**Background**

A small workshop builds animatronic heads to order for exhibitions, theatres and research groups. Each order is for one customer, who wants a desktop robot head that shows moods clearly, and likes to see some of its mechanics. About ten are built a year. This is a premium product: expression and easy repair come before price.

**Goals**

- Eleven driven axes: the head turns, leans sideways and nods; the eyes look up and down together, and each looks sideways by itself; each brow and each mouth corner moves by itself; the jaw opens.
- Travel of at least ±50° in turning, ±20° in leaning and ±25° in nodding. Gaze of at least ±25° sideways and ±12° up and down.
- Brows rise by at least 20 mm, mouth corners by 18 mm, and the lower lip drops by 15 mm.
- Any axis crosses its travel in 0.6 s.
- Neck and mouth report their position and load to the controller.
- It plays for six hours a day.

**Constraints**

- Base no larger than 230 x 320 mm; head no wider than 185 mm; no taller than 350 mm above the table with the head level and the brows up.
- Mass under 3 kg. It stands on a desk without being fixed to it, in any pose.
- Supply and controller are in a box of their own, with a stop button: 12 V, 25 A. The leads leave toward the viewer's left.
- If power fails in any pose, the head may sink, but it must land softly.
- Any drive can be replaced with hand tools, without breaking a bonded joint.
- Indoor use, 10 to 35 °C. Visitors may touch the head and hold it against its drives.

**Design reasoning**

**What the head asks of its neck**

1. **Loads.** I allow 1.1 kg above the pitch axis. I estimate its centre 95 mm above the roll axis, and 56 mm above and 21 mm in front of the pitch axis, to be checked on a balance. I design for more travel than asked: ±60° of yaw, ±25° of roll and ±30° of pitch.
   - Roll: 1.1 × 9.81 × 0.095 × sin 25° = 0.43 N m.
   - Pitch: the lever is 56 sin 30° + 21 cos 30° = 46 mm, so 0.50 N m.
   - Visitors may hold the head, so the neck's metal must bear a servo's full stall.

2. **Neck drives.** An MX-28 gives 0.5 N m continuously, which leaves pitch nothing in reserve. Roll and pitch therefore get MX-106 servos, with 1.7 N m continuous and 8.4 N m at stall. Yaw lifts no weight. Taking 1.4 kg, with the neck's moving parts, at a 70 mm radius of gyration, reaching 330°/s in 0.1 s needs 0.40 N m, so an MX-28 does.

3. **Two servos nose to nose.** The roll servo stands nose up, and the pitch servo hangs nose down with its tail rising into the head. Their axes are only 39 mm apart, at 126 and 165 mm above the table. With both upright, the pitch servo's tail would sweep a 55 mm radius above the bracket. With the head in the same place on its pitch axis, that makes it 37 mm taller, or 354 mm, which is over the limit.

4. **One cross bracket joins them.** Two legs go down to the roll servo and two go up to the pitch servo. At stall its 29 mm web is twisted by 8.4 N m: 3 × 8400 / (29 × 2.28²) = 167 MPa of shear, equal to 290 MPa in tension. S355 bears that; S235 would yield. Whether the neck foot, of 1.52 mm S235, bears the roll servo's stall has still to be worked out; if not, it too must be S355.

5. **A bearing for the turning neck.** The yaw servo's output shouldn't carry 8.4 N m of tipping. Two spaced bearings would, but they lengthen the neck. One four-point contact ring, 25.4 x 34.925 x 4.762 mm, takes weight and tipping in a single row. An aluminium bridge over the servo and a steel cap clamp its outer ring. Their seats together are 0.05 mm shorter than the ring, so the screws always grip it.

**Landing without power**

6. **Rubber where the head falls.** Brakes would add mass and length to every neck joint. Instead, 12 mm bumpers meet flat faces at 26° of roll either way, at 30.5° of forward pitch and at 31° of backward pitch, just past the working travel. The backward one is needed because past about 21° (tan⁻¹ 21/56) the head's centre lies behind the pitch axis, and a power cut there would let it fall back. The cross bracket's web ends under the servo and offers no face, so a printed stop on the pitch idler holds this bumper, which meets the back of the left corner servo's tray. There the head's lever is 56 sin 31° - 21 cos 31° = 11 mm, and it rests on the rubber, 16 mm from the axis, with 1.1 × 9.81 × 11 / 16 = 7 N.

**Eyes, brows and mouth**

7. **Tilt from behind.** Both eyes stand on one cradle between two pins. A servo outside the frame, directly on a pin, would make the head 68 + 38 + 84 = 190 mm wide. It sits behind the eyes and works a parallelogram with 12 mm cranks. At stall the link pushes with 2.5 / (0.012 × cos 16°) = 217 N, so cradle, crank and the bracket behind them are printed solid.

8. **Each eye carries its own pan servo.** An MX-28 is 50.6 mm long and the eye's cover 39 mm deep, so a micro servo goes in. Its horn is held on a fixed post, and the eye turns round it on a 6801 bearing. The 50 mm eye rings stand 58 mm apart and meet when both eyes turn inward by more than 12°; the controller limits that.

9. **Brows on long levers.** Slides above the eyes would be in view and need guides. A lever of 89 mm lifts the brow by 23 mm in 16°. One of 40 mm would need at least 33°, and tip the brow back as far.

10. **A soft lip on five pins.** Two pins are fixed, one sits on each mouth corner and one on the jaw. I allow 10 N of pull: 0.28 N m at a 28 mm corner crank and 0.38 N m at the jaw's 38 mm. Micro servos report nothing back, so corners and jaw get MX-28s, with 0.5 N m continuous.

**Frame, base and wiring**

11. **A printed skeleton with removable skin.** A U-shaped PETG frame clamps the face bar and the chassis with eight M4 screws. White cheeks, rear shells and ears are screwed on, so the drives can be reached.

12. **An oak base.** At 206 x 286 x 18 mm it weighs about 0.75 kg. A 6 mm steel plate of that size would weigh 2.8 kg and use up the limit.

13. **Two feeds.** An MX-106 stalls at 5.2 A and a bus plug bears 3 A, so each has two fused leads. Neck and face draw 6.6 and 12.4 A at stall, 19 A in all.

**Making ten a year**

- PETG prints for frames, cranks and eyes: no tooling, and a customer's change costs only a new file. Cranks, cradle, lip plate, roll stop, roll fork, pitch stop and left servo bracket are solid, with layers along the main stress where the shape allows.
- PLA prints for the white shells; resin for eye rings and brows, which are seen closely.
- Laser-cut, folded sheet for neck foot, cross bracket, jaw saddle and jaw frame. Holes near bends are drilled after folding.
- Milled 6061 for the bridge; turned 7075 for the yaw hub; turned stainless for pins, collars and eye posts.
- Laser-cut silicone for the lip, acrylic for the pupils and acetal for the tilt link.
- Bought: two MX-106, five MX-28, four micro servos, three idlers, five bearings, bumpers, inserts, plugs and screws.

**Assembly**

1. Screw the flange to the board and the yaw servo into the cage from below, then the cage onto the flange; fit the neck board.
2. Lay the shim on the horn, lower bridge, bearing and hub onto it, and fit cap, clamp disc and neck foot.
3. Add the roll servo and tie its leads with slack for yaw; then add its stop, the cross bracket and the roll fork.
4. Fit corner and pitch servos to the chassis, and lower it into the cross bracket; then screw the pitch stop to the pitch idler.
5. Build the jaw on the face bar, and join bar and chassis with the frame.
6. Hang the cradle with its eyes; add the tilt drive, face board and brows.
7. Plug in and clamp the leads, then fit lip plate, cheeks, lip and rear shells.

For service, an eye's cover lifts off with the eye in place. The yaw servo is the slowest to reach, since the neck stands on it.

**Check against the brief**

| Target | Verdict |
|---|---|
| Eleven axes | Met |
| Turn, lean, nod | Met: ±60°, ±25°, ±30° |
| Gaze | Met with the eyes parallel: ±30° sideways, ±16° up and down. Both turned inward at once, they reach 12° each |
| Brows, corners, lower lip | Met: 23, 21 and 18 mm |
| 0.6 s across the travel | To be tested; yaw, the longest, takes 120 / 330 = 0.36 s at no-load speed |
| Neck and mouth report back | Met; eye pan and brows don't |
| Six hours a day | To be tested; holding loads are below continuous torque |
| Base, width, height | Met: 206 x 286, 168 and 317 mm |
| Under 3 kg | Met by estimate: 2.35 kg |
| Stands unfixed | Met at rest: the worst lean puts the head's centre about 50 mm out and the whole's 50 × 1.1 / 2.35 = 23 mm, against feet at 78 mm. Hard stops to be tested |
| 12 V, 25 A, box of its own | Current met: 19 A at stall. Box and stop button missed: the model lacks them, and housing, cooling and plugs for supply and controller have still to be worked out |
| Leads to the left | Met: all three |
| Held against its drives | Missed: the cross bracket bears full stall, but the base tips far below it and must change (see below). Held eyes and brows can burn out their micro servos, which have no overload shut-off and share a 3 A fuse; each needs a current limit. Still to be tested by hand |
| 10 to 35 °C | To be tested: the servos' heat behind the PLA shells, without a fan |
| Soft landing in any pose | Not shown yet: rubber catches the head in roll and pitch, either way, but the force of landing has still to be worked out, and may call for softer bumpers |
| Drives replaceable | Met: all are screwed in |
| Cost | Not costed |

Weak spots, all still open:

- Except where a bumper stops the neck, travel limits are in software only. A hand can turn the unpowered head until it strains the roll servo's leads, so yaw needs a hard stop, which isn't in the model yet.
- A stalled neck servo can tip the base: 2.35 × 9.81 × 0.078 = 1.8 N m holds it down, and in the worst lean 2.35 × 9.81 × (0.078 - 0.023) = 1.3 N m, against 8.4 N m. The controller, whose software isn't in the model, must therefore ramp fast moves. It is to take the head as held once a neck servo reports 0.25 N m more than weight and move need, and then to let the servos carry only the weight. Against a hand 50 mm above the pitch axis, 215 mm above the table, those 0.25 N m tip the base with 0.25 × 215 / 50 = 1.1 N m. Against one only 30 mm above the axis it is 0.25 × 195 / 30 = 1.6 N m, more than the worst lean bears, so down there the limit alone doesn't keep the base from tipping. The board must grow to the 230 mm allowed: with feet at 105 mm it bears 2.35 × 9.81 × (0.105 - 0.023) = 1.9 N m. For hands still nearer the axis, a sensor must end the push once a foot lifts. Whether so small a load can be told from the gears' friction isn't known yet: before release, a test with a hand high and low on the head must show that the base stays down.
- At stall the jaw closes on a finger with 2.5 / 0.038 = 66 N. A safe torque limit for it has to be worked out and set.

design.py (build123d, millimetres) builds the pieces and their assembly, and ends with product, the parts list, where each made piece names the folder of its shop programs. Its other words: bodies: what moves as one, the first standing still; joins: how the copies of a body hold; joints: a tree, each at 0 in the pose drawn; loops: pins that close a linkage; cables: drawn only; order: each copy with the way it comes from, and how far; show: about six seconds of the product at work; slings: cloth or cord fast to two bodies; bends: pressed aside as the other moves; yearly: how many are made in a year; spec: the ratings, loads, sizes and flows of such a product; drives: what moves each axis. Part 1 of 4:

FILE: design.py
"""Animatronic expressive robot head with eleven axes, on an oak board. Left and right are as seen from the front."""

import math
from functools import cache
from types import SimpleNamespace

from build123d import *


X, Y, Z = Vector(1, 0, 0), Vector(0, 1, 0), Vector(0, 0, 1)
CUT, KEEP = Mode.SUBTRACT, Mode.INTERSECT
SIDES = {"left": -1, "right": 1}

# Fits and fasteners
SLIP = 0.2  # play a side where a print takes another piece
LEAD = 0.3  # lead-in chamfer
CLEAR = {2: 2.4, 2.5: 2.9, 3: 3.4, 4: 4.5}  # screw holes in prints and folded sheet
CLOSE = {2: 2.2, 2.5: 2.7}  # and in turned pieces, flat webs and the face board
PITCH = {2: 0.4, 2.5: 0.45, 3: 0.5, 4: 0.7}
HEAD_D = {2: 3.8, 2.5: 4.5, 3: 5.5, 4: 7}
INSERT_L = {2: 4, 2.5: 4, 3: 4, 4: 6}  # heat-set, drawn as melted into their catalogue hole of d + 1; the knurl is about 0.5 larger
NUTS = {2: (4, 1.6), 3: (5.5, 2.4)}  # across flats, and height
SHOULDER_D, SHOULDER_HEAD, SHOULDER_THREAD = 4, (6, 3), (3, 4)  # shoulder screws: diameter and length of head and thread
GLUED_INSERT_D = 3.5  # over the knurl of an M2 insert that is not melted in
WASHER_T = 0.8
BUTTON_D, BUTTON_H, SUNK_D = 4.7, 1.5, 5.6  # M2.5 button and countersunk heads
PRESS = 0.01  # k5 journal in a bearing's inner ring
GLUE_GAP = 0.03  # on the diameter, where a bearing is bonded into its bored seat
SEAT_PLAY = 0.01  # H7 seat in metal
NIP = 0.05  # a seat or journal is so much shorter than its ring as measured, so that the screws clamp the ring
TAPPING_PILOT, WOOD_PILOT, CLINCH_HOLE = 1.9, 2.5, 4.2
THIN_SHEET = 1.52  # aluminium or mild steel, bent to an inside radius of one thickness
STEEL_SHEET, STEEL_BEND = 2.28, 3.5  # thickness and inside radius
FORK_PLAY = 0.15  # a side, where a fork goes over a servo's flanges; its screws draw it shut
IDLER_FLOAT = 0.4  # a fork is so much wider than horn and idler; the idler slides out on its bearing to meet the leg
SPLINE_FLOAT = 0.5  # an eye's bearing carries it, so its horn stands so far off its seat and slides on the spline, which takes only torque
BUMPER_D, BUMPER_T, BUMPER_SINK = 12, 5, 1.5  # 70 Shore A, stuck into pockets; they catch the unpowered head just past the ends of roll and pitch
TIE_BAND, TIE_HEAD = (2.5, 1), (4, 3)  # cable tie: width and thickness; its head's width and height
WIRE_D = 1.4  # a bus lead's AWG 22 cores, over their insulation

# Bought servos. Axis z, horn toward +z, tail toward -y; seat: the outer faces of the two screw flanges, which hold nuts for case_screw.
MX106 = SimpleNamespace(width=40.2, nose=13, tail=52.1, depth=46, core=29, core_tail=45, seat=17, flange=5, corner=7, tail_corner=3,
                        row=17.3, rows=(-15, -37), end=(11, -48.3), case_screw=2.5, horn_screw=2.5, horn=28, face=26, circle=22, boss=8, socket=-30)
MX28 = SimpleNamespace(width=35.6, nose=12, tail=38.6, depth=35.5, core=24, core_tail=32.6, seat=14.75, flange=4, corner=6, tail_corner=6,
                       row=15, rows=(3.5, -13, -29.5), end=(8.5, -35.8), case_screw=2.5, horn_screw=2, horn=22, face=20.5, circle=16, boss=8, socket=-15)
NUT_SLOT = (5.1, 2.1, 0.6)  # in a flange's edge: width, height, and depth to the nut; it lies at the flange's back, so the case screws pass the whole flange
MICRO = SimpleNamespace(width=12, nose=6, tail=16.8, top=-9, bottom=-36.5, seat=-11.5, tab=2, holes=(8.6, -19.4), horn=12, circle=8.2, disc=2.5)
PLUG_W, PLUG_T, PLUG_L, PLUG_IN, PLUG_GRIP = 10, 4, 8, 4, 0.04  # three-pole bus plug, 2.5 mm pitch
TILT_BEARING, PAN_BEARING = (4, 13, 5), (12, 21, 5)  # bore, outside, width
YAW_BEARING = (25.4, 34.925, 4.762)  # four-point contact, 1 x 1 3/8 x 3/16 inch: one row takes weight and tipping moment

# Board and base; heights from the table
FOOT_D, FOOT_T, FOOT_IN = 20, 2, 25
BOARD_W, BOARD_L, BOARD_T, BOARD_Y, BOARD_EDGE = 206, 286, 18, 5, 1
BOARD_TOP = FOOT_T + BOARD_T
FLANGE_D, FLANGE_T = 100, 8
WOOD_CIRCLE, WOOD_ANGLES, WOOD_DEPTH = 90, (26.5, 63.5, 116.5, 153.5, 243.5, 296.5), 14
POST_X, POST_Y, POST_D, POST_H = 32, 30.5, 11, 5
CAGE_D, CAGE_Y, CAGE_Z, CAGE_TOP, LUG_H = 64, -11.5, 28.4, 58, 15
WINDOW_W, WINDOW_Z = 34.6, (36.6, 51)
CAGE_BACK = 29.5  # of the block behind the yaw servo
YAW_Z = 46.5
HEAD_POCKET = (6, 3)  # in the flange, under the yaw servo's screws
BRIDGE_X, BRIDGE_YS, BRIDGE_T, BRIDGE_ROUND = 24.3, (-24.5, -5.7), 3, 5
BRIDGE_HEEL, BRIDGE_REAR = (7.5, 24.5), 13.5  # the two screws behind the bearing, and the end of the room for the servo
HOUSING_W, HOUSING_ROUND, HOUSING_BORE = 41, 9.5, 31.8  # of the bridge's boss and the cap; ledge and lip reach in to this bore
CAP_T, CAP_LIP, CAP_CIRCLE = 2.66, 0.8, 42.6
MILL_ROUND = 3.5  # inside corners of the bridge
LEAD_WAY = (24, 5.3)  # reach and half width of the way by which the roll servo's front lead rises
TIE_BAR, CAGE_TIE_Z, CAGE_POST_T = 3 * WIRE_D, 53.4, 3  # a tie binds a lead's three cores to a bar of their width
PLUG_WINDOW = ((-20.3, -6), (37.5, 48.5))  # y and z, in both sides of the cage; the yaw servo's plug is drawn out through it
NECK_PCB_SIZE, NECK_PCB_HOLE, NECK_PCB_AT = (40, 28), 8, (0, 32.5, 43.5)
NECK_SOCKETS = {"feed": (11, 8.5), "yaw": (11, -9), "roll front": (-11, -9), "roll rear": (-11, 9)}
NECK_FOOT_Z, NECK_FOOT_W, NECK_FOOT_WEB = 71.4, 43, 34
TAB_X, TAB_W, TAB_TIE_Z, TAB_SLOT = 18.8, 9, 82.5, (4, 1.8)  # the foot's two tabs, to which the roll servo's leads are tied
HUB_LIP_D, HUB_SPIGOT = 28, (10, 2.5)
DISC_T, SHIM_T = 1.21, 0.46  # the shim is picked from 0.3 to 0.76, so that the seated horn is neither pulled nor pressed
YAW_BEARING_Z = NECK_FOOT_Z - DISC_T - YAW_BEARING[2]
HUB_Z = YAW_Z + MX28.depth / 2 + LEAD  # underside of the hub's lip and of the bridge's ledge
CAP_Z = YAW_BEARING_Z + YAW_BEARING[2] + CAP_LIP - CAP_T
STRAP_D, STRAP_BORE, STRAP_W, STRAP_AT, TETHER_END = 30, 9.8, 13, (-210, -48, 36.5), -262  # round the three leads, where they leave for the controller
STRAP_TONGUE = (16, 1)

# Neck
ROLL_Z = 126
CROSS_Z, CROSS_W = 144.5, 29  # underside of the cross bracket's web
LEG_PAST = 3.2  # by which its legs pass their axes
DECK_Z = 205  # underside of the head frame; the head's heights count from here
PITCH_Y, PITCH_Z = 8, -40
ROLL_STOP, ROLL_STOP_R = 26, 26.5  # angle at which the fork on the idler meets a bumper, and the bumpers' radius
STOP_X, STOP_TOP, STOP_BOTTOM, STOP_CORE, STOP_BAR = 21.5, -11, -41, 4, (-33.5, 31)  # from the roll axis; core: between the bumpers; bar: its top and back
FORK_HUB, FORK_T, FORK_GRIP, FORK_TINE = 18, 12.4, 7.4, (31.6, 2.5)  # hub radius, thickness, and what is left under the screws; a tine's reach and tip
PITCH_STOP, PITCH_BUMPER = 30.5, (7.3, -16)  # angle at which the chassis' bumpers lie flat on the web, and where
BACK_STOP, BACK_STOP_Z, BACK_STOP_T = 31, -24, 14  # backward angle at which the pitch stop's bumper lies flat on the left tray, and its height there; the stop's thickness

# Head frame, face bar and chassis
DECK_T, DECK_SPLIT = 6.2, -38
FRAME_X, FRAME_WALL, FRAME_T, FRAME_YS, FRAME_H = 68.2, 6, 5.6, (-50, -26), 49
FRAME_SCREW_XS, FRAME_SCREW_YS = (-41, -16, 16, 41), (-45, -31)
KEY_W, KEY_H = 6, 1.4
SPINE_X, CHASSIS_BACK, CHASSIS_WALL = 29, 57, 4
TRAY_T, TRAY_BOTTOM, TRAY_GRIP = 7.5, -47.4, 4.5  # the trays of the mouth corner servos, and what is left under their screws
TRAY_RELIEF, BEAM_TOP = (31.5, 4.6, 5.7), -28  # reach, depth and height of the trays' bevel over the cross bracket; top of the bumpers' beam
LEAD_SLOT = (8, -23, 36.5)  # half width, front and back of the deck's way for the leads
SHELL_SCREW_Y, SHELL_SCREW_ZS, SHELL_SEAT_X = 36, (-5, -23), 67.5
CLAMP_X, CLAMP_T, CLAMP_H, CABLE_YS, CABLE_D = 33.5, 4.5, 9.4, (1, 15), 4.5
CLAMP_BITE = 0.6  # by which the clamp squeezes the cables' jackets

# Mouth
CORNER_X, CORNER_Y, CORNER_Z, CORNER_R = 57.5, -34.25, -28, 28
CORNER_SWING = (-13, 32)  # degrees above level
CORNER_POSE = 18
CRANK_T, CRANK_TIP, CRANK_POST = 3.5, 5.2, 10
CORNER_RIB, TILT_RIB, CRANK_LEAN = 5, 6, 2  # the cranks' thicker arms, and how far a post's foot spreads along them
JAW_Y, JAW_Z, JAW_POSE, JAW_REACH, JAW_FACE = -64, -49.5, 20, 27.5, (-6, 17)
CARRIER_W, CARRIER_T, CARRIER_V, PATTERN_TURN = 22, 3.5, 7, 22.5
PLATE_Y, PLATE_T, PLATE_W, PLATE_ZS, PLATE_SCREW, PLATE_EAR = -83, 3.5, 34, (-20.7, 3.8), (14.3, 3.6), 9.6
LIP_Y, LIP_T, LIP_BAND, EYELET_D, LIP_BOSS = -94, 4, 4.7, 10.4, 6.5
UPPER_EYELET, LOWER_EYELET_Z = (7.1, -9), -29.5
UPPER_BAND, LOWER_BAND = ((9, -11), (19, -12.4), (27, -18.4)), ((0, -24.7), (14, -23.8), (27, -19.6))  # arcs, right half
SLEEVE_D, SLEEVE_L, SLEEVE_FLANGE = 4, 4.3, (7.4, 0.8)

# Eye cradle; its sizes count from the tilt axis
TILT_Y, TILT_Z = -38, 37
CRADLE_X, CRADLE_WALL, CRADLE_FLOOR, CRADLE_T, CRADLE_YS, CRADLE_TOP = 61.8, 4, -15, 7, (-26, 12), 12
CRADLE_NOSE = (6.5, 2.6, 4.5)  # half width, height and depth of the step between the eyes
SCALLOP_XS, SCALLOP_D, SCALLOP_H = (-39.5, -15.2, 15.2, 39.5), 10, 4.4
PIN_TIP, PIN_THREAD, PIN_RELIEF, PIN_SOCKET = 80.5, 5.7, (2.3, 1.3), (2, 2.5)
PIN_D = TILT_BEARING[0] - 0.01  # g6, to slide through its bearing
PIN_CHIP_ROOM = 0.8  # under the broached socket
COLLAR_D, COLLAR_L, COLLAR_NOSE, COLLAR_SCREW, COLLAR_LEAN = 9.4, 8.6, (6.5, 0.8), 4.8, 25
PIVOT_INSERT_HOLE = 3.94  # a little under the catalogue's 4, since the pin pries on this insert
TILT_CRANK, LINK_X, LINK_T, LINK_EYE = 12, -1, 4, 9
LINK_ROOM, LINK_DIP = 4.5, 30  # width of the link's groove in the cradle, and the slope of its floor
CLEVIS_LUGS, CLEVIS_FOOT = (5.5, 2.5), 7  # thickness of the lugs left and right of it, and half the length of their feet
CRADLE_SHOULDER, CRANK_SHOULDER = 10, 14  # lengths of the link's two shoulder screws

# Eyes; their sizes count from the pan axis at the cradle's floor
EYE_X, PAN_Y, EYE_Z = 29, -10, 31.5
PAN_FLANGE_D, PAN_SINK, PAN_BEARING_Z = 14, 0.8, 2
SPACER_D, SPACER_L = 12, 3  # spreads an eye's bolt, tightened to 0.8 N m, to 10 MPa on the print
KEY_PLAY = 0.1  # round the screw heads that key a pan post
PAN_HORN_Z = PAN_BEARING_Z + PAN_BEARING[2]
PEDESTAL_ZS, PEDESTAL_FRONT = (1.7, 10), -13
EYE_W, EYE_FRONT, EYE_WAIST, EYE_TAIL, EYE_TOP, EYE_WALL = 40.8, -14.5, 2, (8, 24.5), 52, 2.2
EYE_SCREW, EYE_SCREW_SEAT = (14, 3), 4  # driven from above, so that the cover comes off with the eye in place
RING_D, RING_BORE, RING_BACK, RING_T, RING_ROUND = 50, 24.5, -15, 10, 4.5
RING_LUG_Y, RING_LUG_Z, RING_LUG_W, RING_LUG_T, RING_LUG_PLAY = -9, 12.2, 7.4, 2, 0.1
RING_LUG_X = EYE_W / 2 + RING_LUG_PLAY
PUPIL_D, PUPIL_T, PUPIL_SINK = 30, 2, 2

# Brows and servo brackets
SERVO_Y, BROW_AXIS_Z = 8, 62  # tilt and brow servos
BROW_POSE, BROW_SWING = {"left": 0, "right": 10.5}, 16
LEVER_XS, LEVER_HUB, LEVER_PAD = (3.9, 9.5), 18, 5
LEVER_BACK, LEVER_BELLY = ((4, 8), (-45, 25)), ((-4, -8), (-45, 15.5))  # start and middle of its two edges, which arch over the eye
LEVER_SCOOP = (14, (17.8, -58.5, 9.8))  # radius and centre; clears the ring of an eye that looks up and inward
BROW_AT = (22.5, -86, 21.3)  # crown of the arc on its back face, from the brow axis
BROW_R, BROW_ANGLES, BROW_W, BROW_T, BROW_SCREW_XS = 47, (52, 113.5), 10.2, 6, (-7.5, 2.5)
BROW_TAB, BROW_LEDGE = (-1.8, 3, 2), (6, 0.8)  # under the crown: from, to and drop; the step beside it: to and drop
BROW_INSERT_HOLE = GLUED_INSERT_D + 0.2  # resin doesn't melt, so the inserts slide in with epoxy
BRACKET_X, BRACKET_T = LEVER_XS[1] - MICRO.seat, 5  # outer face of both walls
BRACKET_FOOT, BRACKET_TONGUE, BRACKET_FRONT = 4, (37, 49, 3), -16
BRACE_T, BRACE_TOP = 2.4, 22  # ribs from the left bracket's toe and heel, against the tilt link's push
BRACKET_SCREWS = {"left": ((-12.2, -18), (-10.5, 38.5)), "right": ((30, 38), (30, 51))}
TIE_SCREW, TIE_W, TIE_ZS = (2.5, 50.5), 11, (32.5, 40.5, 44.5)  # the brackets' lapped arms, seen between the eyes: underside, lap and top
TILT_SERVO_X = -BRACKET_X - MX28.seat
PCB_SIZE, PCB_T, PCB_HOLES, PCB_AT = (66, 42), 1.6, (29.5, 17.5), (26, 19, 33.6)
PCB_BUS = {name: ((-25.5, -11.5)[k // 3], 9.8 - 8.3 * (k % 3))
           for k, name in enumerate(("pitch front", "jaw", "tilt", "left corner", "right corner", "pitch rear"))}
PCB_INLETS = {name: (y - PCB_AT[1], -16.3) for name, y in zip(("data", "power"), CABLE_YS)}  # over the cable clamp
PCB_PULSE = {name: (-19 + 10.5 * k, 16.8) for k, name in enumerate(("left pan", "right pan", "right brow", "left brow"))}

# Shells
SHELL_WALL, SEAM_Y = 2.2, -20
CHEEK_FRONT, CHEEK_TOP, CHEEK_BOTTOM, CHEEK_INNER, CHEEK_TIP, CHEEK_ROUND = -67, 2.3, -57.8, 29, 21, 10
CHEEK_ROWS = ((-56, 69.7, 74), (-50, 70.7, 74.7), (-44, 71.2, 74.9), (-38, 71.4, 75), (-32, 71.5, 75), (-26, 71.6, 75), (SEAM_Y - 0.3, 71.6, 75))  # y, half width at top and bottom
MOUTH_EDGE = ((38.5, -7.6), (42.8, -14.5), (46.2, -22), (47.9, -30.6), (47.1, -38.6), (43.4, -45.5), (37, -51), (28, -54.8))
CHEEK_SCREW, CHEEK_SIDE_SCREW, CHEEK_TAB = (39.3, -1.5), (-37.5, 18), (17, 3.1, 27.5)
SHELL_SECTION = ((0, 79), (24, 78.5), (45, 77), (60, 73.7), (70, 69.7), (75.4, 63.3), (77.4, 53), (76, 41.5), (73.6, 28), (72.3, 10), (72.8, -12),
                 (74.2, -33), (72.6, -45.5), (65.5, -53.5), (53, -56), (28, -57.4), (0, -57.6))
SHELL_MID, SHELL_BACK, SHELL_FULL, SHELL_RIM = 17, 78, 3.6, 3.8
NOTCH_W, NOTCH_Z, NECK_OPENING = 29.4, 65, (80, 50)
CROWN_RIB_T, CROWN_RIB_YS = 3.5, (-18, -5, 33)  # rests on a servo bracket when a hand presses the crown
DOWEL_Y, DOWEL_ZS = 71, (-3, 37)
EAR_D, EAR_Z, EAR_XS, EAR_SCREW_YS, EAR_SPIGOT = 57, -7.6, (74.8, 84), (-12, 12), 10


# ---------------------------------------------------------------- features

def front(y):
    """Sketch plane for x and z, facing the viewer."""
    return Plane.XZ.offset(-y)


def side(x):
    """Sketch plane for y and z, facing right."""
    return Plane.YZ.offset(x)


def level(z):
    return Plane.XY.offset(z)


def polar(radius, degrees):
    return radius * math.cos(math.radians(degrees)), radius * math.sin(math.radians(degrees))


def both(*half):
    """The corners of a symmetric outline, from those of its right half."""
    return [*half, *((-u, *rest) for u, *rest in half[::-1])]


def polygon(corners):
    """A face through corners (u, v), or (u, v, radius) where one is rounded."""
    face = Face(Wire.make_polygon([corner[:2] for corner in corners]))
    for u, v, *radius in corners:
        if radius:
            face = face.fillet_2d(radius[0], [min(face.vertices(), key=lambda p: math.hypot(p.X - u, p.Y - v))])
    return face


def outline(corners, mode=Mode.ADD):
    add(polygon(corners), mode=mode)


def block(xs, ys, zs, mode=Mode.ADD):
    low, high = zip(*map(sorted, (xs, ys, zs)))
    add(Solid.make_box(*(b - a for a, b in zip(low, high)), Plane(low)), mode=mode)


def boss(d, start, way, length, mode=Mode.ADD):
    add(Solid.make_cylinder(d / 2, length, Plane(start, z_dir=way)), mode=mode)


def bore(d, mouth, way, depth, lead=0.0):
    """A hole from its mouth along way, with a lead-in chamfer."""
    boss(d, mouth, way, depth, CUT)
    if lead:
        add(Solid.make_cone(d / 2 + lead, d / 2, lead, Plane(mouth, z_dir=way)), mode=CUT)


def insert_hole(size, mouth, way, spare=2):
    bore(size + 1, mouth, way, INSERT_L[size] + spare)


def nut_pocket(size, floor, depth):
    """Takes a nut that is pressed in against the plane floor."""
    with BuildSketch(floor) as pocket:
        RegularPolygon(NUTS[size][0] / 2, 6, major_radius=False)
    extrude(pocket.sketch, depth, mode=CUT)


def turned(corners):
    """A piece of revolution about z, from corners (radius, z)."""
    with BuildPart() as part:
        with BuildSketch(Plane.XZ):
            outline(corners)
        revolve(axis=Axis.Z)
    return part.part


def opposite(piece):
    with BuildPart() as part:
        add(piece)
        mirror(about=Plane.YZ, mode=Mode.REPLACE)
    return part.part


def folded(t, r, web, legs):
    """Sheet of thickness t, bent to radius r: the web lies on z = 0; each leg is (heading, inner face's distance, 1 up or -1 down, its outline from the bend on)."""
    with BuildPart() as part:
        extrude(web, t)
        for heading, reach, way, leg in legs:
            out = Vector(*polar(1, heading))
            along, root, far = Z.cross(out), (t + r if way > 0 else -r), r + 2 * t
            span = leg.edges().sort_by(Axis.Y)[0].bounding_box()
            with BuildSketch(Plane(out * (reach - r) + along * span.min.X + Z * root, x_dir=out, z_dir=-along)):
                Circle(r + t)
                Circle(r, mode=CUT)
                outline([(0, 0), (far, 0), (far, -far * way), (0, -far * way)], KEEP)
            extrude(amount=span.size.X, dir=along)
            upright = Plane(out * reach + Z * root, x_dir=along, z_dir=out) * (leg if way > 0 else leg.mirror(Plane.XZ))
            extrude(upright, t, dir=out)
    return part.part


def horn_holes(servo, angles):
    return [polar(servo.circle / 2, angle) for angle in angles]


def case_holes(servo, rows=None, end=True):
    """Flange holes of a bus servo, in its own x and y."""
    return [(s * servo.row, y) for s in (-1, 1) for y in (servo.rows if rows is None else rows)] + [(s * servo.end[0], servo.end[1]) for s in (-1, 1) if end]


def case_outline(servo, play=0.0):
    w, nose, tail = servo.width / 2 + play, servo.nose + play, -servo.tail - play
    return both((w - servo.corner, nose), (w, nose - servo.corner), (w, tail + servo.tail_corner), (w - servo.tail_corner, tail))


DIAGONALS = (45, 135, 225, 315)
SKEWED = [angle + PATTERN_TURN for angle in DIAGONALS]
FORK = (0, 90, 180)
WOOD_SCREWS = [polar(WOOD_CIRCLE / 2, angle) for angle in WOOD_ANGLES]
POSTS = [(i * POST_X, j * POST_Y) for i in (-1, 1) for j in (-1, 1)]
BRIDGE_SCREWS = [(s * BRIDGE_X, y) for s in (-1, 1) for y in BRIDGE_YS]
HEEL_SCREWS = [(s * BRIDGE_HEEL[0], BRIDGE_HEEL[1]) for s in (-1, 1)]
CAP_SCREWS = [polar(CAP_CIRCLE / 2, angle) for angle in DIAGONALS]
STOP_SCREWS = case_holes(MX106, end=False)
FORK_SCREWS = horn_holes(MX106, (225, 270, 315))
NECK_PCB_SCREWS = [(s * NECK_PCB_HOLE, 0) for s in (-1, 1)]
YAW_SCREWS = case_holes(MX28, MX28.rows[::2], end=False)
PITCH_SCREWS = [(PITCH_Y + u, PITCH_Z - v) for u, v in case_holes(MX106, end=False)]
CORNER_SCREWS = [(CORNER_X + v, CORNER_Z + u) for u, v in case_holes(MX28, MX28.rows[1:], end=False)]
SADDLE_SCREWS = [(u, -v) for u, v in case_holes(MX28, MX28.rows[2:])]
TILT_SCREWS = [(SERVO_Y - v, TILT_Z + u) for u, v in case_holes(MX28, MX28.rows[1:], end=False)]
PCB_SCREWS = [(i * PCB_HOLES[0], j * PCB_HOLES[1]) for i in (-1, 1) for j in (-1, 1)]
HORN_PAIR = (-MICRO.circle / 2, MICRO.circle / 2)
RING_SCREWS = [(s, EYE_Z + k * RING_LUG_Z) for s in (-1, 1) for k in (-1, 1)]


# ---------------------------------------------------------------- bought pieces

def socket_frame(servo, way):
    """Mouth of the bus socket in one side of a servo's case."""
    return Plane((way * servo.core / 2, servo.socket, -3), x_dir=Y, z_dir=X * way)


def bus_servo_case(servo):
    with BuildPart() as part:
        with BuildSketch():
            outline(both((servo.core / 2, servo.nose, 2), (servo.core / 2, -servo.core_tail, 2)))
        extrude(amount=servo.depth / 2, both=True)
        chamfer([e for k in (0, -1) for e in part.faces().sort_by(Axis.Z)[k].edges()], 0.8)
        with BuildSketch(level(servo.seat - servo.flange), level(-servo.seat)):
            outline(case_outline(servo))
            with Locations(*case_holes(servo)):
                Circle(servo.case_screw / 2, mode=CUT)
        extrude(amount=servo.flange)
        wide, high, deep = NUT_SLOT
        with BuildSketch(level(servo.seat - servo.flange), level(servo.flange - servo.seat - high)):
            with Locations(*[(s * servo.width / 2, y) for s in (-1, 1) for y in servo.rows]):
                Rectangle(2 * deep, wide)
            with Locations(*[(s * servo.end[0], -servo.tail) for s in (-1, 1)]):
                Rectangle(wide, 2 * deep)
        extrude(amount=high, mode=CUT)
        for way in (-1, 1):
            bore(servo.horn - 2, (0, 0, way * servo.depth / 2), Z * -way, 0.5)
            bore(servo.boss + 0.1, (0, 0, way * servo.depth / 2), Z * -way, 6)
            add(socket_frame(servo, way) * Pos(0, 0, -PLUG_IN) * plug_form(PLUG_W - PLUG_GRIP), mode=CUT)
            bore(HEAD_D[servo.horn_screw], (way * (servo.core / 2 - 4), 4 - servo.core_tail, -servo.depth / 2), Z, 1.5)
    return part.part


def bus_servo_disc(servo, capped):
    """Horn or idler, lying where the horn does."""
    back, r = servo.depth / 2 + 0.25, servo.boss / 2
    with BuildPart() as part:
        add(turned([(0, back - 6), (r, back - 6), (r, back), (servo.horn / 2, back), (servo.horn / 2, servo.face - 0.3), (servo.horn / 2 - 0.3, servo.face),
                    (r, servo.face), (r, servo.face + 0.9), (r - 0.3, servo.face + 1.2), (0, servo.face + 1.2)]))
        for x, y in horn_holes(servo, range(0, 360, 45)):
            bore(servo.horn_screw, (x, y, servo.face), -Z, 3)
        if capped:
            bore(servo.horn_screw - 0.5, (0, 3 - servo.circle / 2, servo.face), -Z, 1.5)
            boss(servo.horn_screw * 2.2, (0, 0, servo.face + 1.2), Z, 1.4)
        with BuildSketch(level(servo.face + 0.6)):
            RegularPolygon(servo.horn_screw / 2, 6, major_radius=False)
        extrude(amount=3, mode=CUT)
    return part.part


def plug_form(width):
    with BuildPart() as part:
        block((-width / 2, width / 2), (-PLUG_T / 2, PLUG_T / 2), (0, PLUG_L))
        block((-3, 3), (PLUG_T / 2, PLUG_T / 2 + 0.8), (0, PLUG_L))  # key
    return part.part


def make_bus_plug():
    return plug_form(PLUG_W)


def make_micro_servo_case():
    w = MICRO.width / 2
    with BuildPart() as part:
        block((-w, w), (MICRO.nose, -MICRO.tail), (MICRO.bottom, MICRO.top))
        fillet(part.edges().filter_by(Axis.Z), 1)
        block((-w, w), (MICRO.holes[0] + 2, MICRO.holes[1] - 2), (MICRO.seat - MICRO.tab, MICRO.seat))
        boss(MICRO.width - 0.4, (0, 0, MICRO.top), Z, 4)
        boss(6, (0, -6.5, MICRO.top), Z, 4)
        bore(4.9, (0, 0, MICRO.top + 4), -Z, 5)
        for y in MICRO.holes:
            bore(2.3, (0, y, MICRO.seat), -Z, MICRO.tab)
    return part.part


def make_micro_servo_horn():
    with BuildPart() as part:
        add(turned([(0, -9.8), (2.4, -9.8), (2.4, -4.8), (3, -4.8), (3, -MICRO.disc), (MICRO.horn / 2, -MICRO.disc), (MICRO.horn / 2, 0), (2, 0), (2, -0.4), (0, -0.4)]))
        for x in HORN_PAIR:
            bore(2, (x, 0, 0), -Z, MICRO.disc)
    return part.part


def make_screw(d, length):
    with BuildPart() as part:
        r, head, tip = d / 2, HEAD_D[d] / 2, 0.12 * d
        add(turned([(0, -length), (r - tip, -length), (r, tip - length), (r, 0), (head, 0), (head, 0.9 * d), (0.91 * head, d), (0, d)]))
        with BuildSketch(level(d)):
            RegularPolygon({2: 1.5, 2.5: 2, 3: 2.5, 4: 3}[d] / 2, 6, major_radius=False)
        extrude(amount=-0.55 * d, mode=CUT)
    return part.part


def socketed(corners):
    """An M2.5 screw with a low head and a 1.5 socket."""
    with BuildPart() as part:
        add(turned(corners))
        with BuildSketch(level(corners[-1][1])):
            RegularPolygon(0.75, 6, major_radius=False)
        extrude(amount=-0.9, mode=CUT)
    return part.part


def make_button_screw(length):
    return socketed([(0, -length), (0.95, -length), (1.25, 0.3 - length), (1.25, 0), (BUTTON_D / 2, 0), (BUTTON_D / 2, 0.9, 1), (1.1, BUTTON_H), (0, BUTTON_H)])


def make_sunk_screw(length):
    return socketed([(0, -length), (1, -length), (1.25, 0.25 - length), (1.25, 1.25 - SUNK_D / 2), (SUNK_D / 2, 0), (0, 0)])


def cross_recessed(corners, width, depth):
    top = max(corner[1] for corner in corners)
    with BuildPart() as part:
        add(turned(corners))
        with BuildSketch(level(top)):
            Rectangle(width, width / 5)
            Rectangle(width / 5, width)
        extrude(amount=-depth, mode=CUT)
    return part.part


def make_wood_screw():
    return cross_recessed([(0, -20), (0.15, -20), (1.75, -15.8), (1.75, -1.75), (3.5, 0), (0, 0)], 3.8, 1.2)


def make_tapping_screw():
    return cross_recessed([(0, -6.5), (0.2, -6.5), (1.1, -4.7), (1.1, 0), (2.1, 0), (2.1, 1), (1.4, 1.8), (0, 1.8)], 2.2, 1)


def make_ring(inside, outside, low, high):
    return turned([(inside / 2, low), (outside / 2, low), (outside / 2, high), (inside / 2, high)])


def make_insert(d):
    return make_ring(d, d + 1, -INSERT_L[d], 0)


def make_race(bearing, outer):
    inside, outside, width = bearing
    split = inside + 0.32 * (outside - inside)
    return make_ring(split + 0.1, outside, 0, width) if outer else make_ring(inside, split, 0, width)


def make_nut(d):
    flats, height = NUTS[d]
    r, bevel = flats / 2, 0.075 * flats
    with BuildPart() as part:
        with BuildSketch():
            RegularPolygon(r, 6, major_radius=False)
            Circle(d / 2, mode=CUT)
        extrude(amount=height)
        add(turned([(0, 0), (r, 0), (1.2 * r, bevel), (1.2 * r, height - bevel), (r, height), (0, height)]), mode=KEEP)
    return part.part


def make_shoulder_screw(length):
    """Origin under the head."""
    (head, height), (d, end) = SHOULDER_HEAD, SHOULDER_THREAD
    r, tip = SHOULDER_D / 2, -length - end
    with BuildPart() as part:
        add(turned([(0, tip), (d / 2 - LEAD, tip), (d / 2, tip + LEAD), (d / 2, -length), (r, -length), (r, 0), (head / 2, 0), (head / 2, height - LEAD), (head / 2 - LEAD, height), (0, height)]))
        with BuildSketch(level(height)):
            RegularPolygon(1, 6, major_radius=False)
        extrude(amount=-2, mode=CUT)
    return part.part


def make_clinch_nut():
    return turned([(1.25, -0.9), (CLINCH_HOLE / 2, -0.9), (CLINCH_HOLE / 2, 0), (3.15, 0), (3.15, 1.5), (1.25, 1.5)])


def make_dowel():
    return turned([(0, 0), (1.2, 0), (1.5, 0.3), (1.5, 11.7), (1.2, 12), (0, 12)])


def make_cable_strap():
    length, t = STRAP_TONGUE
    with BuildPart() as part:
        add(make_ring(STRAP_BORE, STRAP_D, -STRAP_W / 2, STRAP_W / 2))
        with BuildSketch(Plane.YZ.offset(STRAP_D / 2 - t - 0.1)):
            outline([(0, -STRAP_W / 2 + 1), (length, -STRAP_W / 2 + 1, 5), (length, STRAP_W / 2 - 1, 5), (0, STRAP_W / 2 - 1)])
        extrude(amount=t)
    return part.part


def make_cable_tie(bar):
    """Drawn tight round a bar of that thickness, which lies toward -x, and the lead on it, which runs along z."""
    (width, t), (head, height) = TIE_BAND, TIE_HEAD
    with BuildPart() as part:
        with BuildSketch():
            with Locations(((WIRE_D - bar) / 2, 0)):
                RectangleRounded(bar + WIRE_D + 2 * t, TIE_BAR + 2 * t, t)
                Rectangle(bar + WIRE_D, TIE_BAR, mode=CUT)
        extrude(amount=width / 2, both=True)
        block((-bar - t / 2, -bar - t / 2 - height), (-head / 2, head / 2), (-head / 2, head / 2))
    return part.part


def make_rubber_foot(d, t):
    return turned([(0, -t), (0.42 * d, -t), (d / 2, 0), (0, 0)])


# ---------------------------------------------------------------- base

def make_board():
    """Origin on top, on the yaw axis."""
    with BuildPart() as part:
        block((-BOARD_W / 2, BOARD_W / 2), (BOARD_Y - BOARD_L / 2, BOARD_Y + BOARD_L / 2), (-BOARD_T, 0))
        chamfer(part.faces().sort_by(Axis.Z)[-1].edges(), BOARD_EDGE)
        for x, y in WOOD_SCREWS:
            bore(WOOD_PILOT, (x, y, 0), -Z, WOOD_DEPTH)
    return part.part


def make_base_flange():
    with BuildPart() as part:
        boss(FLANGE_D, (0, 0, 0), Z, FLANGE_T)
        chamfer(part.edges().filter_by(GeomType.CIRCLE), 0.5)
        for x, y in POSTS:
            boss(POST_D, (x, y, FLANGE_T - 1), Z, POST_H + 1)
        chamfer([face.outer_wire().edge() for face in part.faces().group_by(Axis.Z)[-1]], LEAD)  # the posts locate the cage
        for x, y in POSTS:
            insert_hole(3, (x, y, FLANGE_T + POST_H), -Z)
        for x, y in YAW_SCREWS:
            bore(HEAD_POCKET[0], (x, y, FLANGE_T), -Z, HEAD_POCKET[1])
        with Locations(*[(x, y, FLANGE_T) for x, y in WOOD_SCREWS]):
            CounterSinkHole(1.9, 3.5, FLANGE_T, counter_sink_angle=90)
    return part.part


def make_base_cage():
    height, seat = CAGE_TOP - CAGE_Z, YAW_Z - MX28.seat - CAGE_Z
    lug_z, core = BOARD_TOP + FLANGE_T + POST_H - CAGE_Z, MX28.core / 2 + LEAD
    window_ys, window_zs = PLUG_WINDOW[0], [z - CAGE_Z for z in PLUG_WINDOW[1]]
    with BuildPart() as part:
        boss(CAGE_D, (0, CAGE_Y, 0), Z, height)
        chamfer(part.edges().filter_by(GeomType.CIRCLE), 0.6)
        with BuildSketch(level(lug_z)):
            for x, y in POSTS:
                root = (0.66 * x, CAGE_Y + 0.45 * (y - CAGE_Y) if y < 0 else 0)
                SlotCenterPoint(((x + root[0]) / 2, (y + root[1]) / 2), (x, y), POST_D)
        extrude(amount=LUG_H)
        with BuildSketch():  # takes the bridge's heel and the neck board
            outline(both((core, 0), (core, CAGE_BACK, 2)))
        extrude(amount=height)
        for x, _ in NECK_PCB_SCREWS:
            boss(7.5, (x, CAGE_BACK, NECK_PCB_AT[2] - CAGE_Z), Y, NECK_PCB_AT[1] - CAGE_BACK)
            insert_hole(2.5, (x, NECK_PCB_AT[1], NECK_PCB_AT[2] - CAGE_Z), -Y)
        with BuildSketch(level(seat)):
            outline(case_outline(MX28, LEAD))
        extrude(amount=height, mode=CUT)
        with BuildSketch():  # the servo's back cover drops through the floor
            outline(both((MX28.core / 2 + SLIP, MX28.nose + SLIP, 2), (MX28.core / 2 + SLIP, -MX28.core_tail - SLIP, 2)))
        extrude(amount=seat, mode=CUT)
        block((-WINDOW_W / 2, WINDOW_W / 2), (-CAGE_D, -MX28.core_tail + 2), [z - CAGE_Z for z in WINDOW_Z], CUT)
        block((-CAGE_D, CAGE_D), window_ys, window_zs, CUT)
        block((0, LEAD_WAY[0]), (MX28.socket - LEAD_WAY[1], MX28.socket + LEAD_WAY[1]), (window_zs[0], height), CUT)
        block((core, MX28.width / 2 + LEAD), (0, CAGE_BACK), window_zs, CUT)  # from there to the neck board, wide enough for a plug
        for x, y in POSTS:
            bore(CLEAR[3], (x, y, lug_z + LUG_H), -Z, LUG_H, LEAD)
            bore(POST_D + 2 * LEAD, (x, y, 0), Z, lug_z)
        for x, y in BRIDGE_SCREWS + HEEL_SCREWS:
            insert_hole(4, (x, y, height), -Z)
        for x, y in YAW_SCREWS:
            bore(CLEAR[MX28.case_screw], (x, y, 0), Z, seat)
        with BuildSketch(level(CAGE_TIE_Z - CAGE_Z)):  # way for a tie round a post beside the lead
            with Locations((LEAD_WAY[0] + CAGE_D / 8, MX28.socket)):
                Rectangle(CAGE_D / 4, TIE_BAR + 2 * (TIE_BAND[1] + LEAD))
            with Locations((LEAD_WAY[0] + CAGE_POST_T / 2, MX28.socket)):
                Rectangle(CAGE_POST_T, TIE_BAR, mode=CUT)
        extrude(amount=TIE_HEAD[0] / 2 + SLIP, both=True, mode=CUT)
    return part.part


BRIDGE_H, BRIDGE_LEDGE, BRIDGE_SEAT = CAP_Z - NIP - CAGE_TOP, YAW_BEARING_Z - CAGE_TOP, YAW_BEARING[1] + SEAT_PLAY
BRIDGE_ROOMS = ((MX28.width / 2 + LEAD, 2 * MILL_ROUND, YAW_Z + MX28.seat + LEAD - CAGE_TOP),  # half width, corner and height, for the servo's flange
                (MX28.core / 2 + LEAD, MILL_ROUND, HUB_Z - CAGE_TOP))  # and for its cover
BRIDGE_WAY_X = LEAD_WAY[0] + 0.5  # the tie holds the lead off the metal
CAP_RECESS = YAW_BEARING[1] + SLIP


def housing_outline():
    with BuildSketch() as plan:
        RectangleRounded(HOUSING_W, HOUSING_W, HOUSING_ROUND)
    return plan.face()


def bridge_outline():
    """The feet follow the cage's rim, and the heel tapers to its back."""
    r = CAGE_D / 2 - 0.6
    x, y = polar(r, 30)
    with BuildSketch() as plan:
        with Locations((0, CAGE_Y)):
            Circle(r)
        outline(both((CAGE_D, CAGE_Y + y), (CAGE_D, BRIDGE_YS[0] - BRIDGE_ROUND)), KEEP)
        fillet(plan.vertices().group_by(Axis.Y)[0], BRIDGE_ROUND)
        outline(both((x, CAGE_Y + y), (MX28.core / 2 + LEAD, CAGE_BACK, BRIDGE_ROUND)))
    return plan.face()


def make_bearing_bridge():
    """Spans the yaw servo and carries the bearing's outer ring on a ledge all round."""
    with BuildPart() as part:
        extrude(bridge_outline(), BRIDGE_T, dir=Z)
        extrude(housing_outline(), BRIDGE_H, dir=Z)
        for half, corner, height in BRIDGE_ROOMS:
            extrude(polygon(both((half, -CAGE_D), (half, BRIDGE_REAR, corner))), height, dir=Z, mode=CUT)
        with BuildSketch():
            near, far = MX28.socket - LEAD_WAY[1], MX28.socket + LEAD_WAY[1]
            outline([(0, near), (BRIDGE_WAY_X, near, MILL_ROUND), (BRIDGE_WAY_X, far, MILL_ROUND), (0, far)])
        extrude(amount=BRIDGE_ROOMS[0][2], mode=CUT)
        bore(HOUSING_BORE, (0, 0, 0), Z, BRIDGE_H)
        bore(BRIDGE_SEAT, (0, 0, BRIDGE_H), -Z, BRIDGE_H - BRIDGE_LEDGE, LEAD)
        for x, y in BRIDGE_SCREWS + HEEL_SCREWS:
            bore(CLEAR[4], (x, y, 0), Z, BRIDGE_T)
        for x, y in CAP_SCREWS:
            bore(2.5, (x, y, 0), Z, BRIDGE_H)
    return part.part


def make_bearing_cap():
    """Its lip clamps the outer ring onto the bridge's ledge; the screws are sunk, since the neck's foot sweeps over them."""
    with BuildPart() as part:
        extrude(housing_outline(), CAP_T, dir=Z)
        bore(HOUSING_BORE, (0, 0, 0), Z, CAP_T)
        bore(CAP_RECESS, (0, 0, 0), Z, CAP_T - CAP_LIP, LEAD)
        with Locations(*[(x, y, CAP_T) for x, y in CAP_SCREWS]):
            CounterSinkHole(CLOSE[2.5] / 2, SUNK_D / 2, CAP_T, counter_sink_angle=90)
    return part.part


def bare_board(size, screws):
    with BuildPart() as part:
        with BuildSketch():
            Rectangle(*size)
            with Locations(*screws):
                Circle(CLOSE[2.5] / 2, mode=CUT)
        extrude(amount=PCB_T)
    return part.part


def make_neck_board():
    """The base's keyed inlet, with a fused socket for each lead to the yaw and roll servos."""
    return bare_board(NECK_PCB_SIZE, NECK_PCB_SCREWS)


HUB_LIP_T = YAW_BEARING_Z - HUB_Z
HUB_H = HUB_LIP_T + YAW_BEARING[2] - NIP
HUB_POCKET = (MX28.horn + 0.1, YAW_Z + MX28.face + SHIM_T - HUB_Z)
HUB_BORE = MX28.boss + 0.2


def make_yaw_hub():
    """Caps the MX-28 horn (22, four M2 on 16); its lip lies under the yaw bearing's inner ring."""
    r, lip, pocket, spigot, top = (YAW_BEARING[0] + PRESS) / 2, HUB_LIP_D / 2, HUB_POCKET[0] / 2, HUB_SPIGOT[0] / 2, HUB_H + HUB_SPIGOT[1]
    with BuildPart() as part:
        add(turned([(pocket + LEAD, 0), (lip, 0), (lip, HUB_LIP_T), (r, HUB_LIP_T), (r, HUB_H - LEAD), (r - LEAD, HUB_H), (spigot, HUB_H),
                    (spigot, top - LEAD), (spigot - LEAD, top), (HUB_BORE / 2, top), (HUB_BORE / 2, HUB_POCKET[1]), (pocket, HUB_POCKET[1]), (pocket, LEAD)]))
        for x, y in horn_holes(MX28, DIAGONALS):
            bore(CLOSE[2], (x, y, HUB_H), -Z, HUB_H - HUB_POCKET[1])
    return part.part


def horn_washer(outside, inside, t):
    with BuildPart() as part:
        with BuildSketch():
            Circle(outside / 2)
            Circle(inside / 2, mode=CUT)
            with Locations(*horn_holes(MX28, DIAGONALS)):
                Circle(CLEAR[2] / 2, mode=CUT)
        extrude(amount=t)
    return part.part


def make_clamp_disc():
    """Under the neck's foot; the horn's screws draw it onto the inner ring, against the hub's lip."""
    return horn_washer(HUB_LIP_D, HUB_SPIGOT[0] + SLIP, DISC_T)


def make_horn_shim():
    """Between the yaw horn and the hub, shut in the hub's pocket."""
    return horn_washer(MX28.horn - 2 * SLIP, MX28.boss + 2 * SLIP, SHIM_T)


# ---------------------------------------------------------------- roll stop; origin on the roll axis, midway through the servo

FORK_Y = MX106.face + IDLER_FLOAT
STOP_SEAT_Y = MX106.depth / 2 + LEAD
ROLL_BUMPER_Y = FORK_Y + FORK_T / 2
BUMPER_POCKET = BUMPER_D + 2 * SLIP


def make_roll_stop():
    """Saddles the back of the roll servo (four M2.5 on 34.6 x 22), and holds a bumper toward each tine of the fork."""
    core, face, half = MX106.core / 2 + LEAD, FORK_Y - 2 * IDLER_FLOAT, STOP_CORE / 2 + BUMPER_SINK
    with BuildPart() as part:
        with BuildSketch(level(STOP_BOTTOM)):
            outline(both((core, STOP_SEAT_Y), (core, MX106.seat + LEAD), (core + LEAD, MX106.seat), (STOP_X, MX106.seat), (STOP_X, face)))
        extrude(amount=STOP_TOP - STOP_BOTTOM)
        with BuildSketch(level(STOP_BOTTOM)):
            outline(both((STOP_X, face), (STOP_X, STOP_BAR[1], 2)))
        extrude(amount=STOP_BAR[0] - STOP_BOTTOM)
        block((-half, half), (face, ROLL_BUMPER_Y + BUMPER_POCKET / 2 + 1.6), (STOP_BOTTOM, -FORK_HUB - 0.6))
        bore(MX106.horn + 1, (0, STOP_SEAT_Y, 0), Y, face - STOP_SEAT_Y)
        for s in (-1, 1):
            bore(BUMPER_POCKET, (s * half, ROLL_BUMPER_Y, -ROLL_STOP_R), X * -s, BUMPER_SINK)
        for x, z in STOP_SCREWS:
            bore(CLEAR[MX106.case_screw], (x, MX106.seat, z), Y, STOP_SEAT_Y - MX106.seat)
            bore(HEAD_D[MX106.case_screw] + 0.5, (x, STOP_SEAT_Y, z), Y, STOP_BAR[1] - STOP_SEAT_Y)
    return part.part


def make_roll_fork():
    """On the roll idler's three lower holes (M2.5 on 22), butting the cross bracket's leg; each tine meets its bumper flat."""
    top, face, (reach, tip) = -LEG_PAST - SLIP, STOP_CORE / 2 + BUMPER_T, FORK_TINE
    along, across = Vector(*polar(1, ROLL_STOP - 90)), Vector(*polar(1, ROLL_STOP))
    tine = [tuple(along * u + across * v)[:2] for u, v in ((FORK_HUB - 2, face - 3), (FORK_HUB + 2, face), (reach, face), (reach, face + tip))]
    with BuildPart() as part:
        with BuildSketch(front(FORK_Y + FORK_T)):
            Circle(FORK_HUB)
            outline(both((FORK_HUB, top), (FORK_HUB, -FORK_HUB - 1)), KEEP)
            outline(both(*tine, (FORK_HUB + 1, top, 2)))
            Circle(MX106.boss / 2 + 0.4, mode=CUT)
        extrude(amount=FORK_T)
        for x, z in FORK_SCREWS:
            bore(CLOSE[MX106.horn_screw], (x, FORK_Y, z), Y, FORK_GRIP)
            bore(HEAD_D[MX106.horn_screw] + 0.5, (x, FORK_Y + FORK_GRIP, z), Y, FORK_T)
    return part.part

# ---------------------------------------------------------------- sheet metal frames

def neck_foot_sheet():
    """Steel, and thin, to leave the yaw bearing room for its cap. Two legs take the roll servo, two tabs the ties of its leads."""
    t, reach = THIN_SHEET, MX106.seat + FORK_PLAY
    hole = ROLL_Z + MX106.end[1] - NECK_FOOT_Z - 2 * t
    top, bar = ROLL_Z - MX106.core_tail - LEAD - NECK_FOOT_Z - 2 * t, TAB_TIE_Z - NECK_FOOT_Z - 2 * t
    with BuildSketch() as web:
        Rectangle(NECK_FOOT_WEB, 2 * (reach - t))
        Rectangle(2 * (TAB_X - t), TAB_W)
        with Locations(*[(i * NECK_FOOT_WEB / 2, j * (TAB_W / 2 + t)) for i in (-1, 1) for j in (-1, 1)]):  # bend reliefs
            Circle(t, mode=CUT)
        Circle(HUB_SPIGOT[0] / 2 + 0.1, mode=CUT)
        with Locations(*horn_holes(MX28, DIAGONALS)):
            Circle(CLEAR[2] / 2, mode=CUT)
    with BuildSketch() as leg:
        outline(both((NECK_FOOT_WEB / 2, 0), (NECK_FOOT_W / 2, 1.2, 3), (NECK_FOOT_W / 2, top + 1.2, 3), (MX106.core / 2 + LEAD, top + 1.2), (MX106.core / 2 + LEAD, top)))
        with Locations(*[(s * x, hole) for s in (-1, 1) for x in (MX106.end[0], MX106.row)]):
            Circle(CLEAR[2.5] / 2, mode=CUT)
    with BuildSketch() as tab:
        outline(both((TAB_W / 2, 0), (TAB_W / 2, bar + TIE_BAR / 2, 1.5)))
        with Locations((0, bar - (TIE_BAR + TAB_SLOT[1]) / 2)):
            RectangleRounded(*TAB_SLOT, 0.5, mode=CUT)
    return t, t, web.face(), [(heading, reach, 1, leg.face()) for heading in (90, 270)] + [(heading, TAB_X, 1, tab.face()) for heading in (0, 180)]


def forked_leg(servo, centre, height, width):
    """A leg that slides over a horn's boss and takes three of its screws; the axis is height from the bend."""
    slot = servo.boss / 2 + 0.4
    with BuildSketch() as leg:
        outline([(centre - width / 2, 0), (centre + width / 2, 0), (centre + width / 2, height + LEG_PAST, 2.5), (centre + slot, height + LEG_PAST, 2), (centre + slot, height),
                 (centre - slot, height), (centre - slot, height + LEG_PAST, 2), (centre - width / 2, height + LEG_PAST, 2.5)])
        with Locations((centre, height)):
            Circle(slot, mode=CUT)
        with Locations(*[(centre + u, height - v) for u, v in horn_holes(servo, FORK)]):
            Circle(CLEAR[servo.horn_screw] / 2, mode=CUT)
    return leg.face()


def cross_bracket_sheet():
    """Steel, since its web is twisted by the neck servos' whole torque. Two legs go down to the roll servo."""
    t, r, w = STEEL_SHEET, STEEL_BEND, CROSS_W / 2
    horn, idler, pitch = MX106.face, MX106.face + IDLER_FLOAT, DECK_Z + PITCH_Z - CROSS_Z - t - r
    with BuildSketch() as web:
        right, left = ([(s * w, r - horn), (s * w, PITCH_Y - w, 6), (s * (reach - r), PITCH_Y - w), (s * (reach - r), PITCH_Y + w), (s * w, PITCH_Y + w - 3, 2), (s * w, idler - r)]
                       for s, reach in ((1, horn), (-1, idler)))
        outline(right + left[::-1])
    down = forked_leg(MX106, 0, CROSS_Z - r - ROLL_Z, CROSS_W)
    return t, r, web.face(), [(90, idler, -1, down), (270, horn, -1, down),
                              (0, horn, 1, forked_leg(MX106, PITCH_Y, pitch, CROSS_W)), (180, idler, 1, forked_leg(MX106, -PITCH_Y, pitch, CROSS_W))]


def jaw_saddle_sheet():
    """Hangs the jaw servo under the face bar."""
    t, w, notch = THIN_SHEET, MX28.width / 2 + 0.4, MX28.core / 2 + LEAD
    axis, reach = -DECK_T - 2 * t - JAW_Z, MX28.seat + FORK_PLAY
    with BuildSketch() as web:
        Rectangle(2 * (reach - t), 2 * w)
        with Locations(*horn_holes(MX28, SKEWED)):
            Circle(CLINCH_HOLE / 2, mode=CUT)
    with BuildSketch() as leg:
        low, step = axis + MX28.rows[2] + 3, axis - MX28.core_tail - LEAD
        outline(both((w, 0), (w, low, 1.5), (notch, low, 1), (notch, step, 1)))
        with Locations(*[(u, axis - v) for u, v in SADDLE_SCREWS]):
            Circle(CLEAR[MX28.case_screw] / 2, mode=CUT)
    return t, t, web.face(), [(heading, reach, -1, leg.face()) for heading in (0, 180)]


CARRIER_SCREWS = [(u, CARRIER_V + v) for u, v in horn_holes(MX28, SKEWED)]


def jaw_frame_sheet():
    t, (low, high), r, slot = THIN_SHEET, JAW_FACE, MX28.horn / 2, MX28.boss / 2 + 0.2
    axis, horn, idler = JAW_REACH - 2 * t, MX28.face, MX28.face + IDLER_FLOAT
    with BuildSketch() as web:
        outline([(horn - t, low), (horn - t, high), (t - idler, high), (t - idler, low)])
        with Locations(*[(s * 13.4, (low + high) / 2) for s in (-1, 1)]):
            SlotOverall(8, 3.2, rotation=90, mode=CUT)
        with Locations(*[(s * 16, v) for s in (-1, 1) for v in (low + 3.5, high - 3.5)]):
            Circle(1, mode=CUT)
        with Locations((0, CARRIER_V)):
            Circle(4, mode=CUT)
        with Locations(*CARRIER_SCREWS):
            Circle(CLOSE[2] / 2, mode=CUT)
    legs = []
    for heading, s, reach in ((0, 1, horn), (180, -1, idler)):
        with BuildSketch() as leg:
            outline([(s * u, *rest) for u, *rest in [(low, 0), (high, 0), (high, 3, 4), (r, axis - 6, 6), (r, axis + 3, 2), (slot, axis + 3, 1.5), (slot, axis),
                                                      (-slot, axis), (-slot, axis + 3, 1.5), (-r, axis + 3, 2), (-r, axis - 6, 6), (low, 3, 4)]])
            with Locations((0, axis)):
                Circle(slot, mode=CUT)
            with Locations(*[(u, axis - v) for u, v in horn_holes(MX28, FORK)]):
                Circle(CLEAR[2] / 2, mode=CUT)
        legs.append((heading, reach, -1, leg.face()))
    return t, t, web.face(), legs


def make_neck_foot():
    return folded(*neck_foot_sheet())


def make_cross_bracket():
    return folded(*cross_bracket_sheet())


def make_jaw_saddle():
    return folded(*jaw_saddle_sheet())


def make_jaw_frame():
    return folded(*jaw_frame_sheet())


# ---------------------------------------------------------------- head structure; origin under the frame, over the yaw axis

CORNER_WALL_Y = CORNER_Y + MX28.seat
PITCH_SEAT = MX106.seat + FORK_PLAY
# The middle between the backs of the two pitch bumpers; z points away from the cross bracket's web once the head has sunk onto it.
PITCH_PAD = Pos(0, PITCH_Y, PITCH_Z) * Rot(-PITCH_STOP, 0, 0) * Pos(0, PITCH_BUMPER[1] - PITCH_Y, CROSS_Z + STEEL_SHEET + BUMPER_T - DECK_Z - PITCH_Z)
PITCH_BUMPERS = [PITCH_PAD * Pos(s * PITCH_BUMPER[0], 0, 0) for s in (-1, 1)]
# Back of the pitch stop's bumper, from the pitch axis; z points away from the left tray once the head has sunk back onto it.
BACK_PAD = Rot(-BACK_STOP, 0, 0) * Pos(-FORK_Y - BACK_STOP_T / 2, CORNER_WALL_Y + TRAY_T + BUMPER_T - PITCH_Y, BACK_STOP_Z - PITCH_Z) * Rot(-90, 0, 0)
BACK_SCREWS = horn_holes(MX106, (45, 90, 135))


def make_pitch_stop():
    """On the pitch idler's three upper holes (M2.5 on 22), butting the cross bracket's leg; origin on the pitch axis."""
    low, half, rim = LEG_PAST + SLIP, MX106.horn / 2, BUMPER_POCKET / 2 + 1.6
    foot, crest, heel = ((BACK_PAD * Pos(0, v, w)).position for v, w in ((rim, -BUMPER_SINK), (-rim, -BUMPER_SINK), (-rim, 6.5)))
    with BuildPart() as part:
        with BuildSketch(side(-FORK_Y)):
            outline([(-half, low), (half, low), (half, 9), (heel.Y, heel.Z), (crest.Y, crest.Z), (foot.Y, foot.Z)])
            Circle(MX106.boss / 2 + 0.4, mode=CUT)
        extrude(amount=-BACK_STOP_T)
        bore(BUMPER_POCKET, BACK_PAD.position, -Plane(BACK_PAD).z_dir, BUMPER_T)
        for y, z in BACK_SCREWS:
            bore(CLOSE[MX106.horn_screw], (-FORK_Y, y, z), -X, FORK_GRIP)
            bore(HEAD_D[MX106.horn_screw] + 0.5, (-FORK_Y - FORK_GRIP, y, z), -X, BACK_STOP_T)
    return part.part
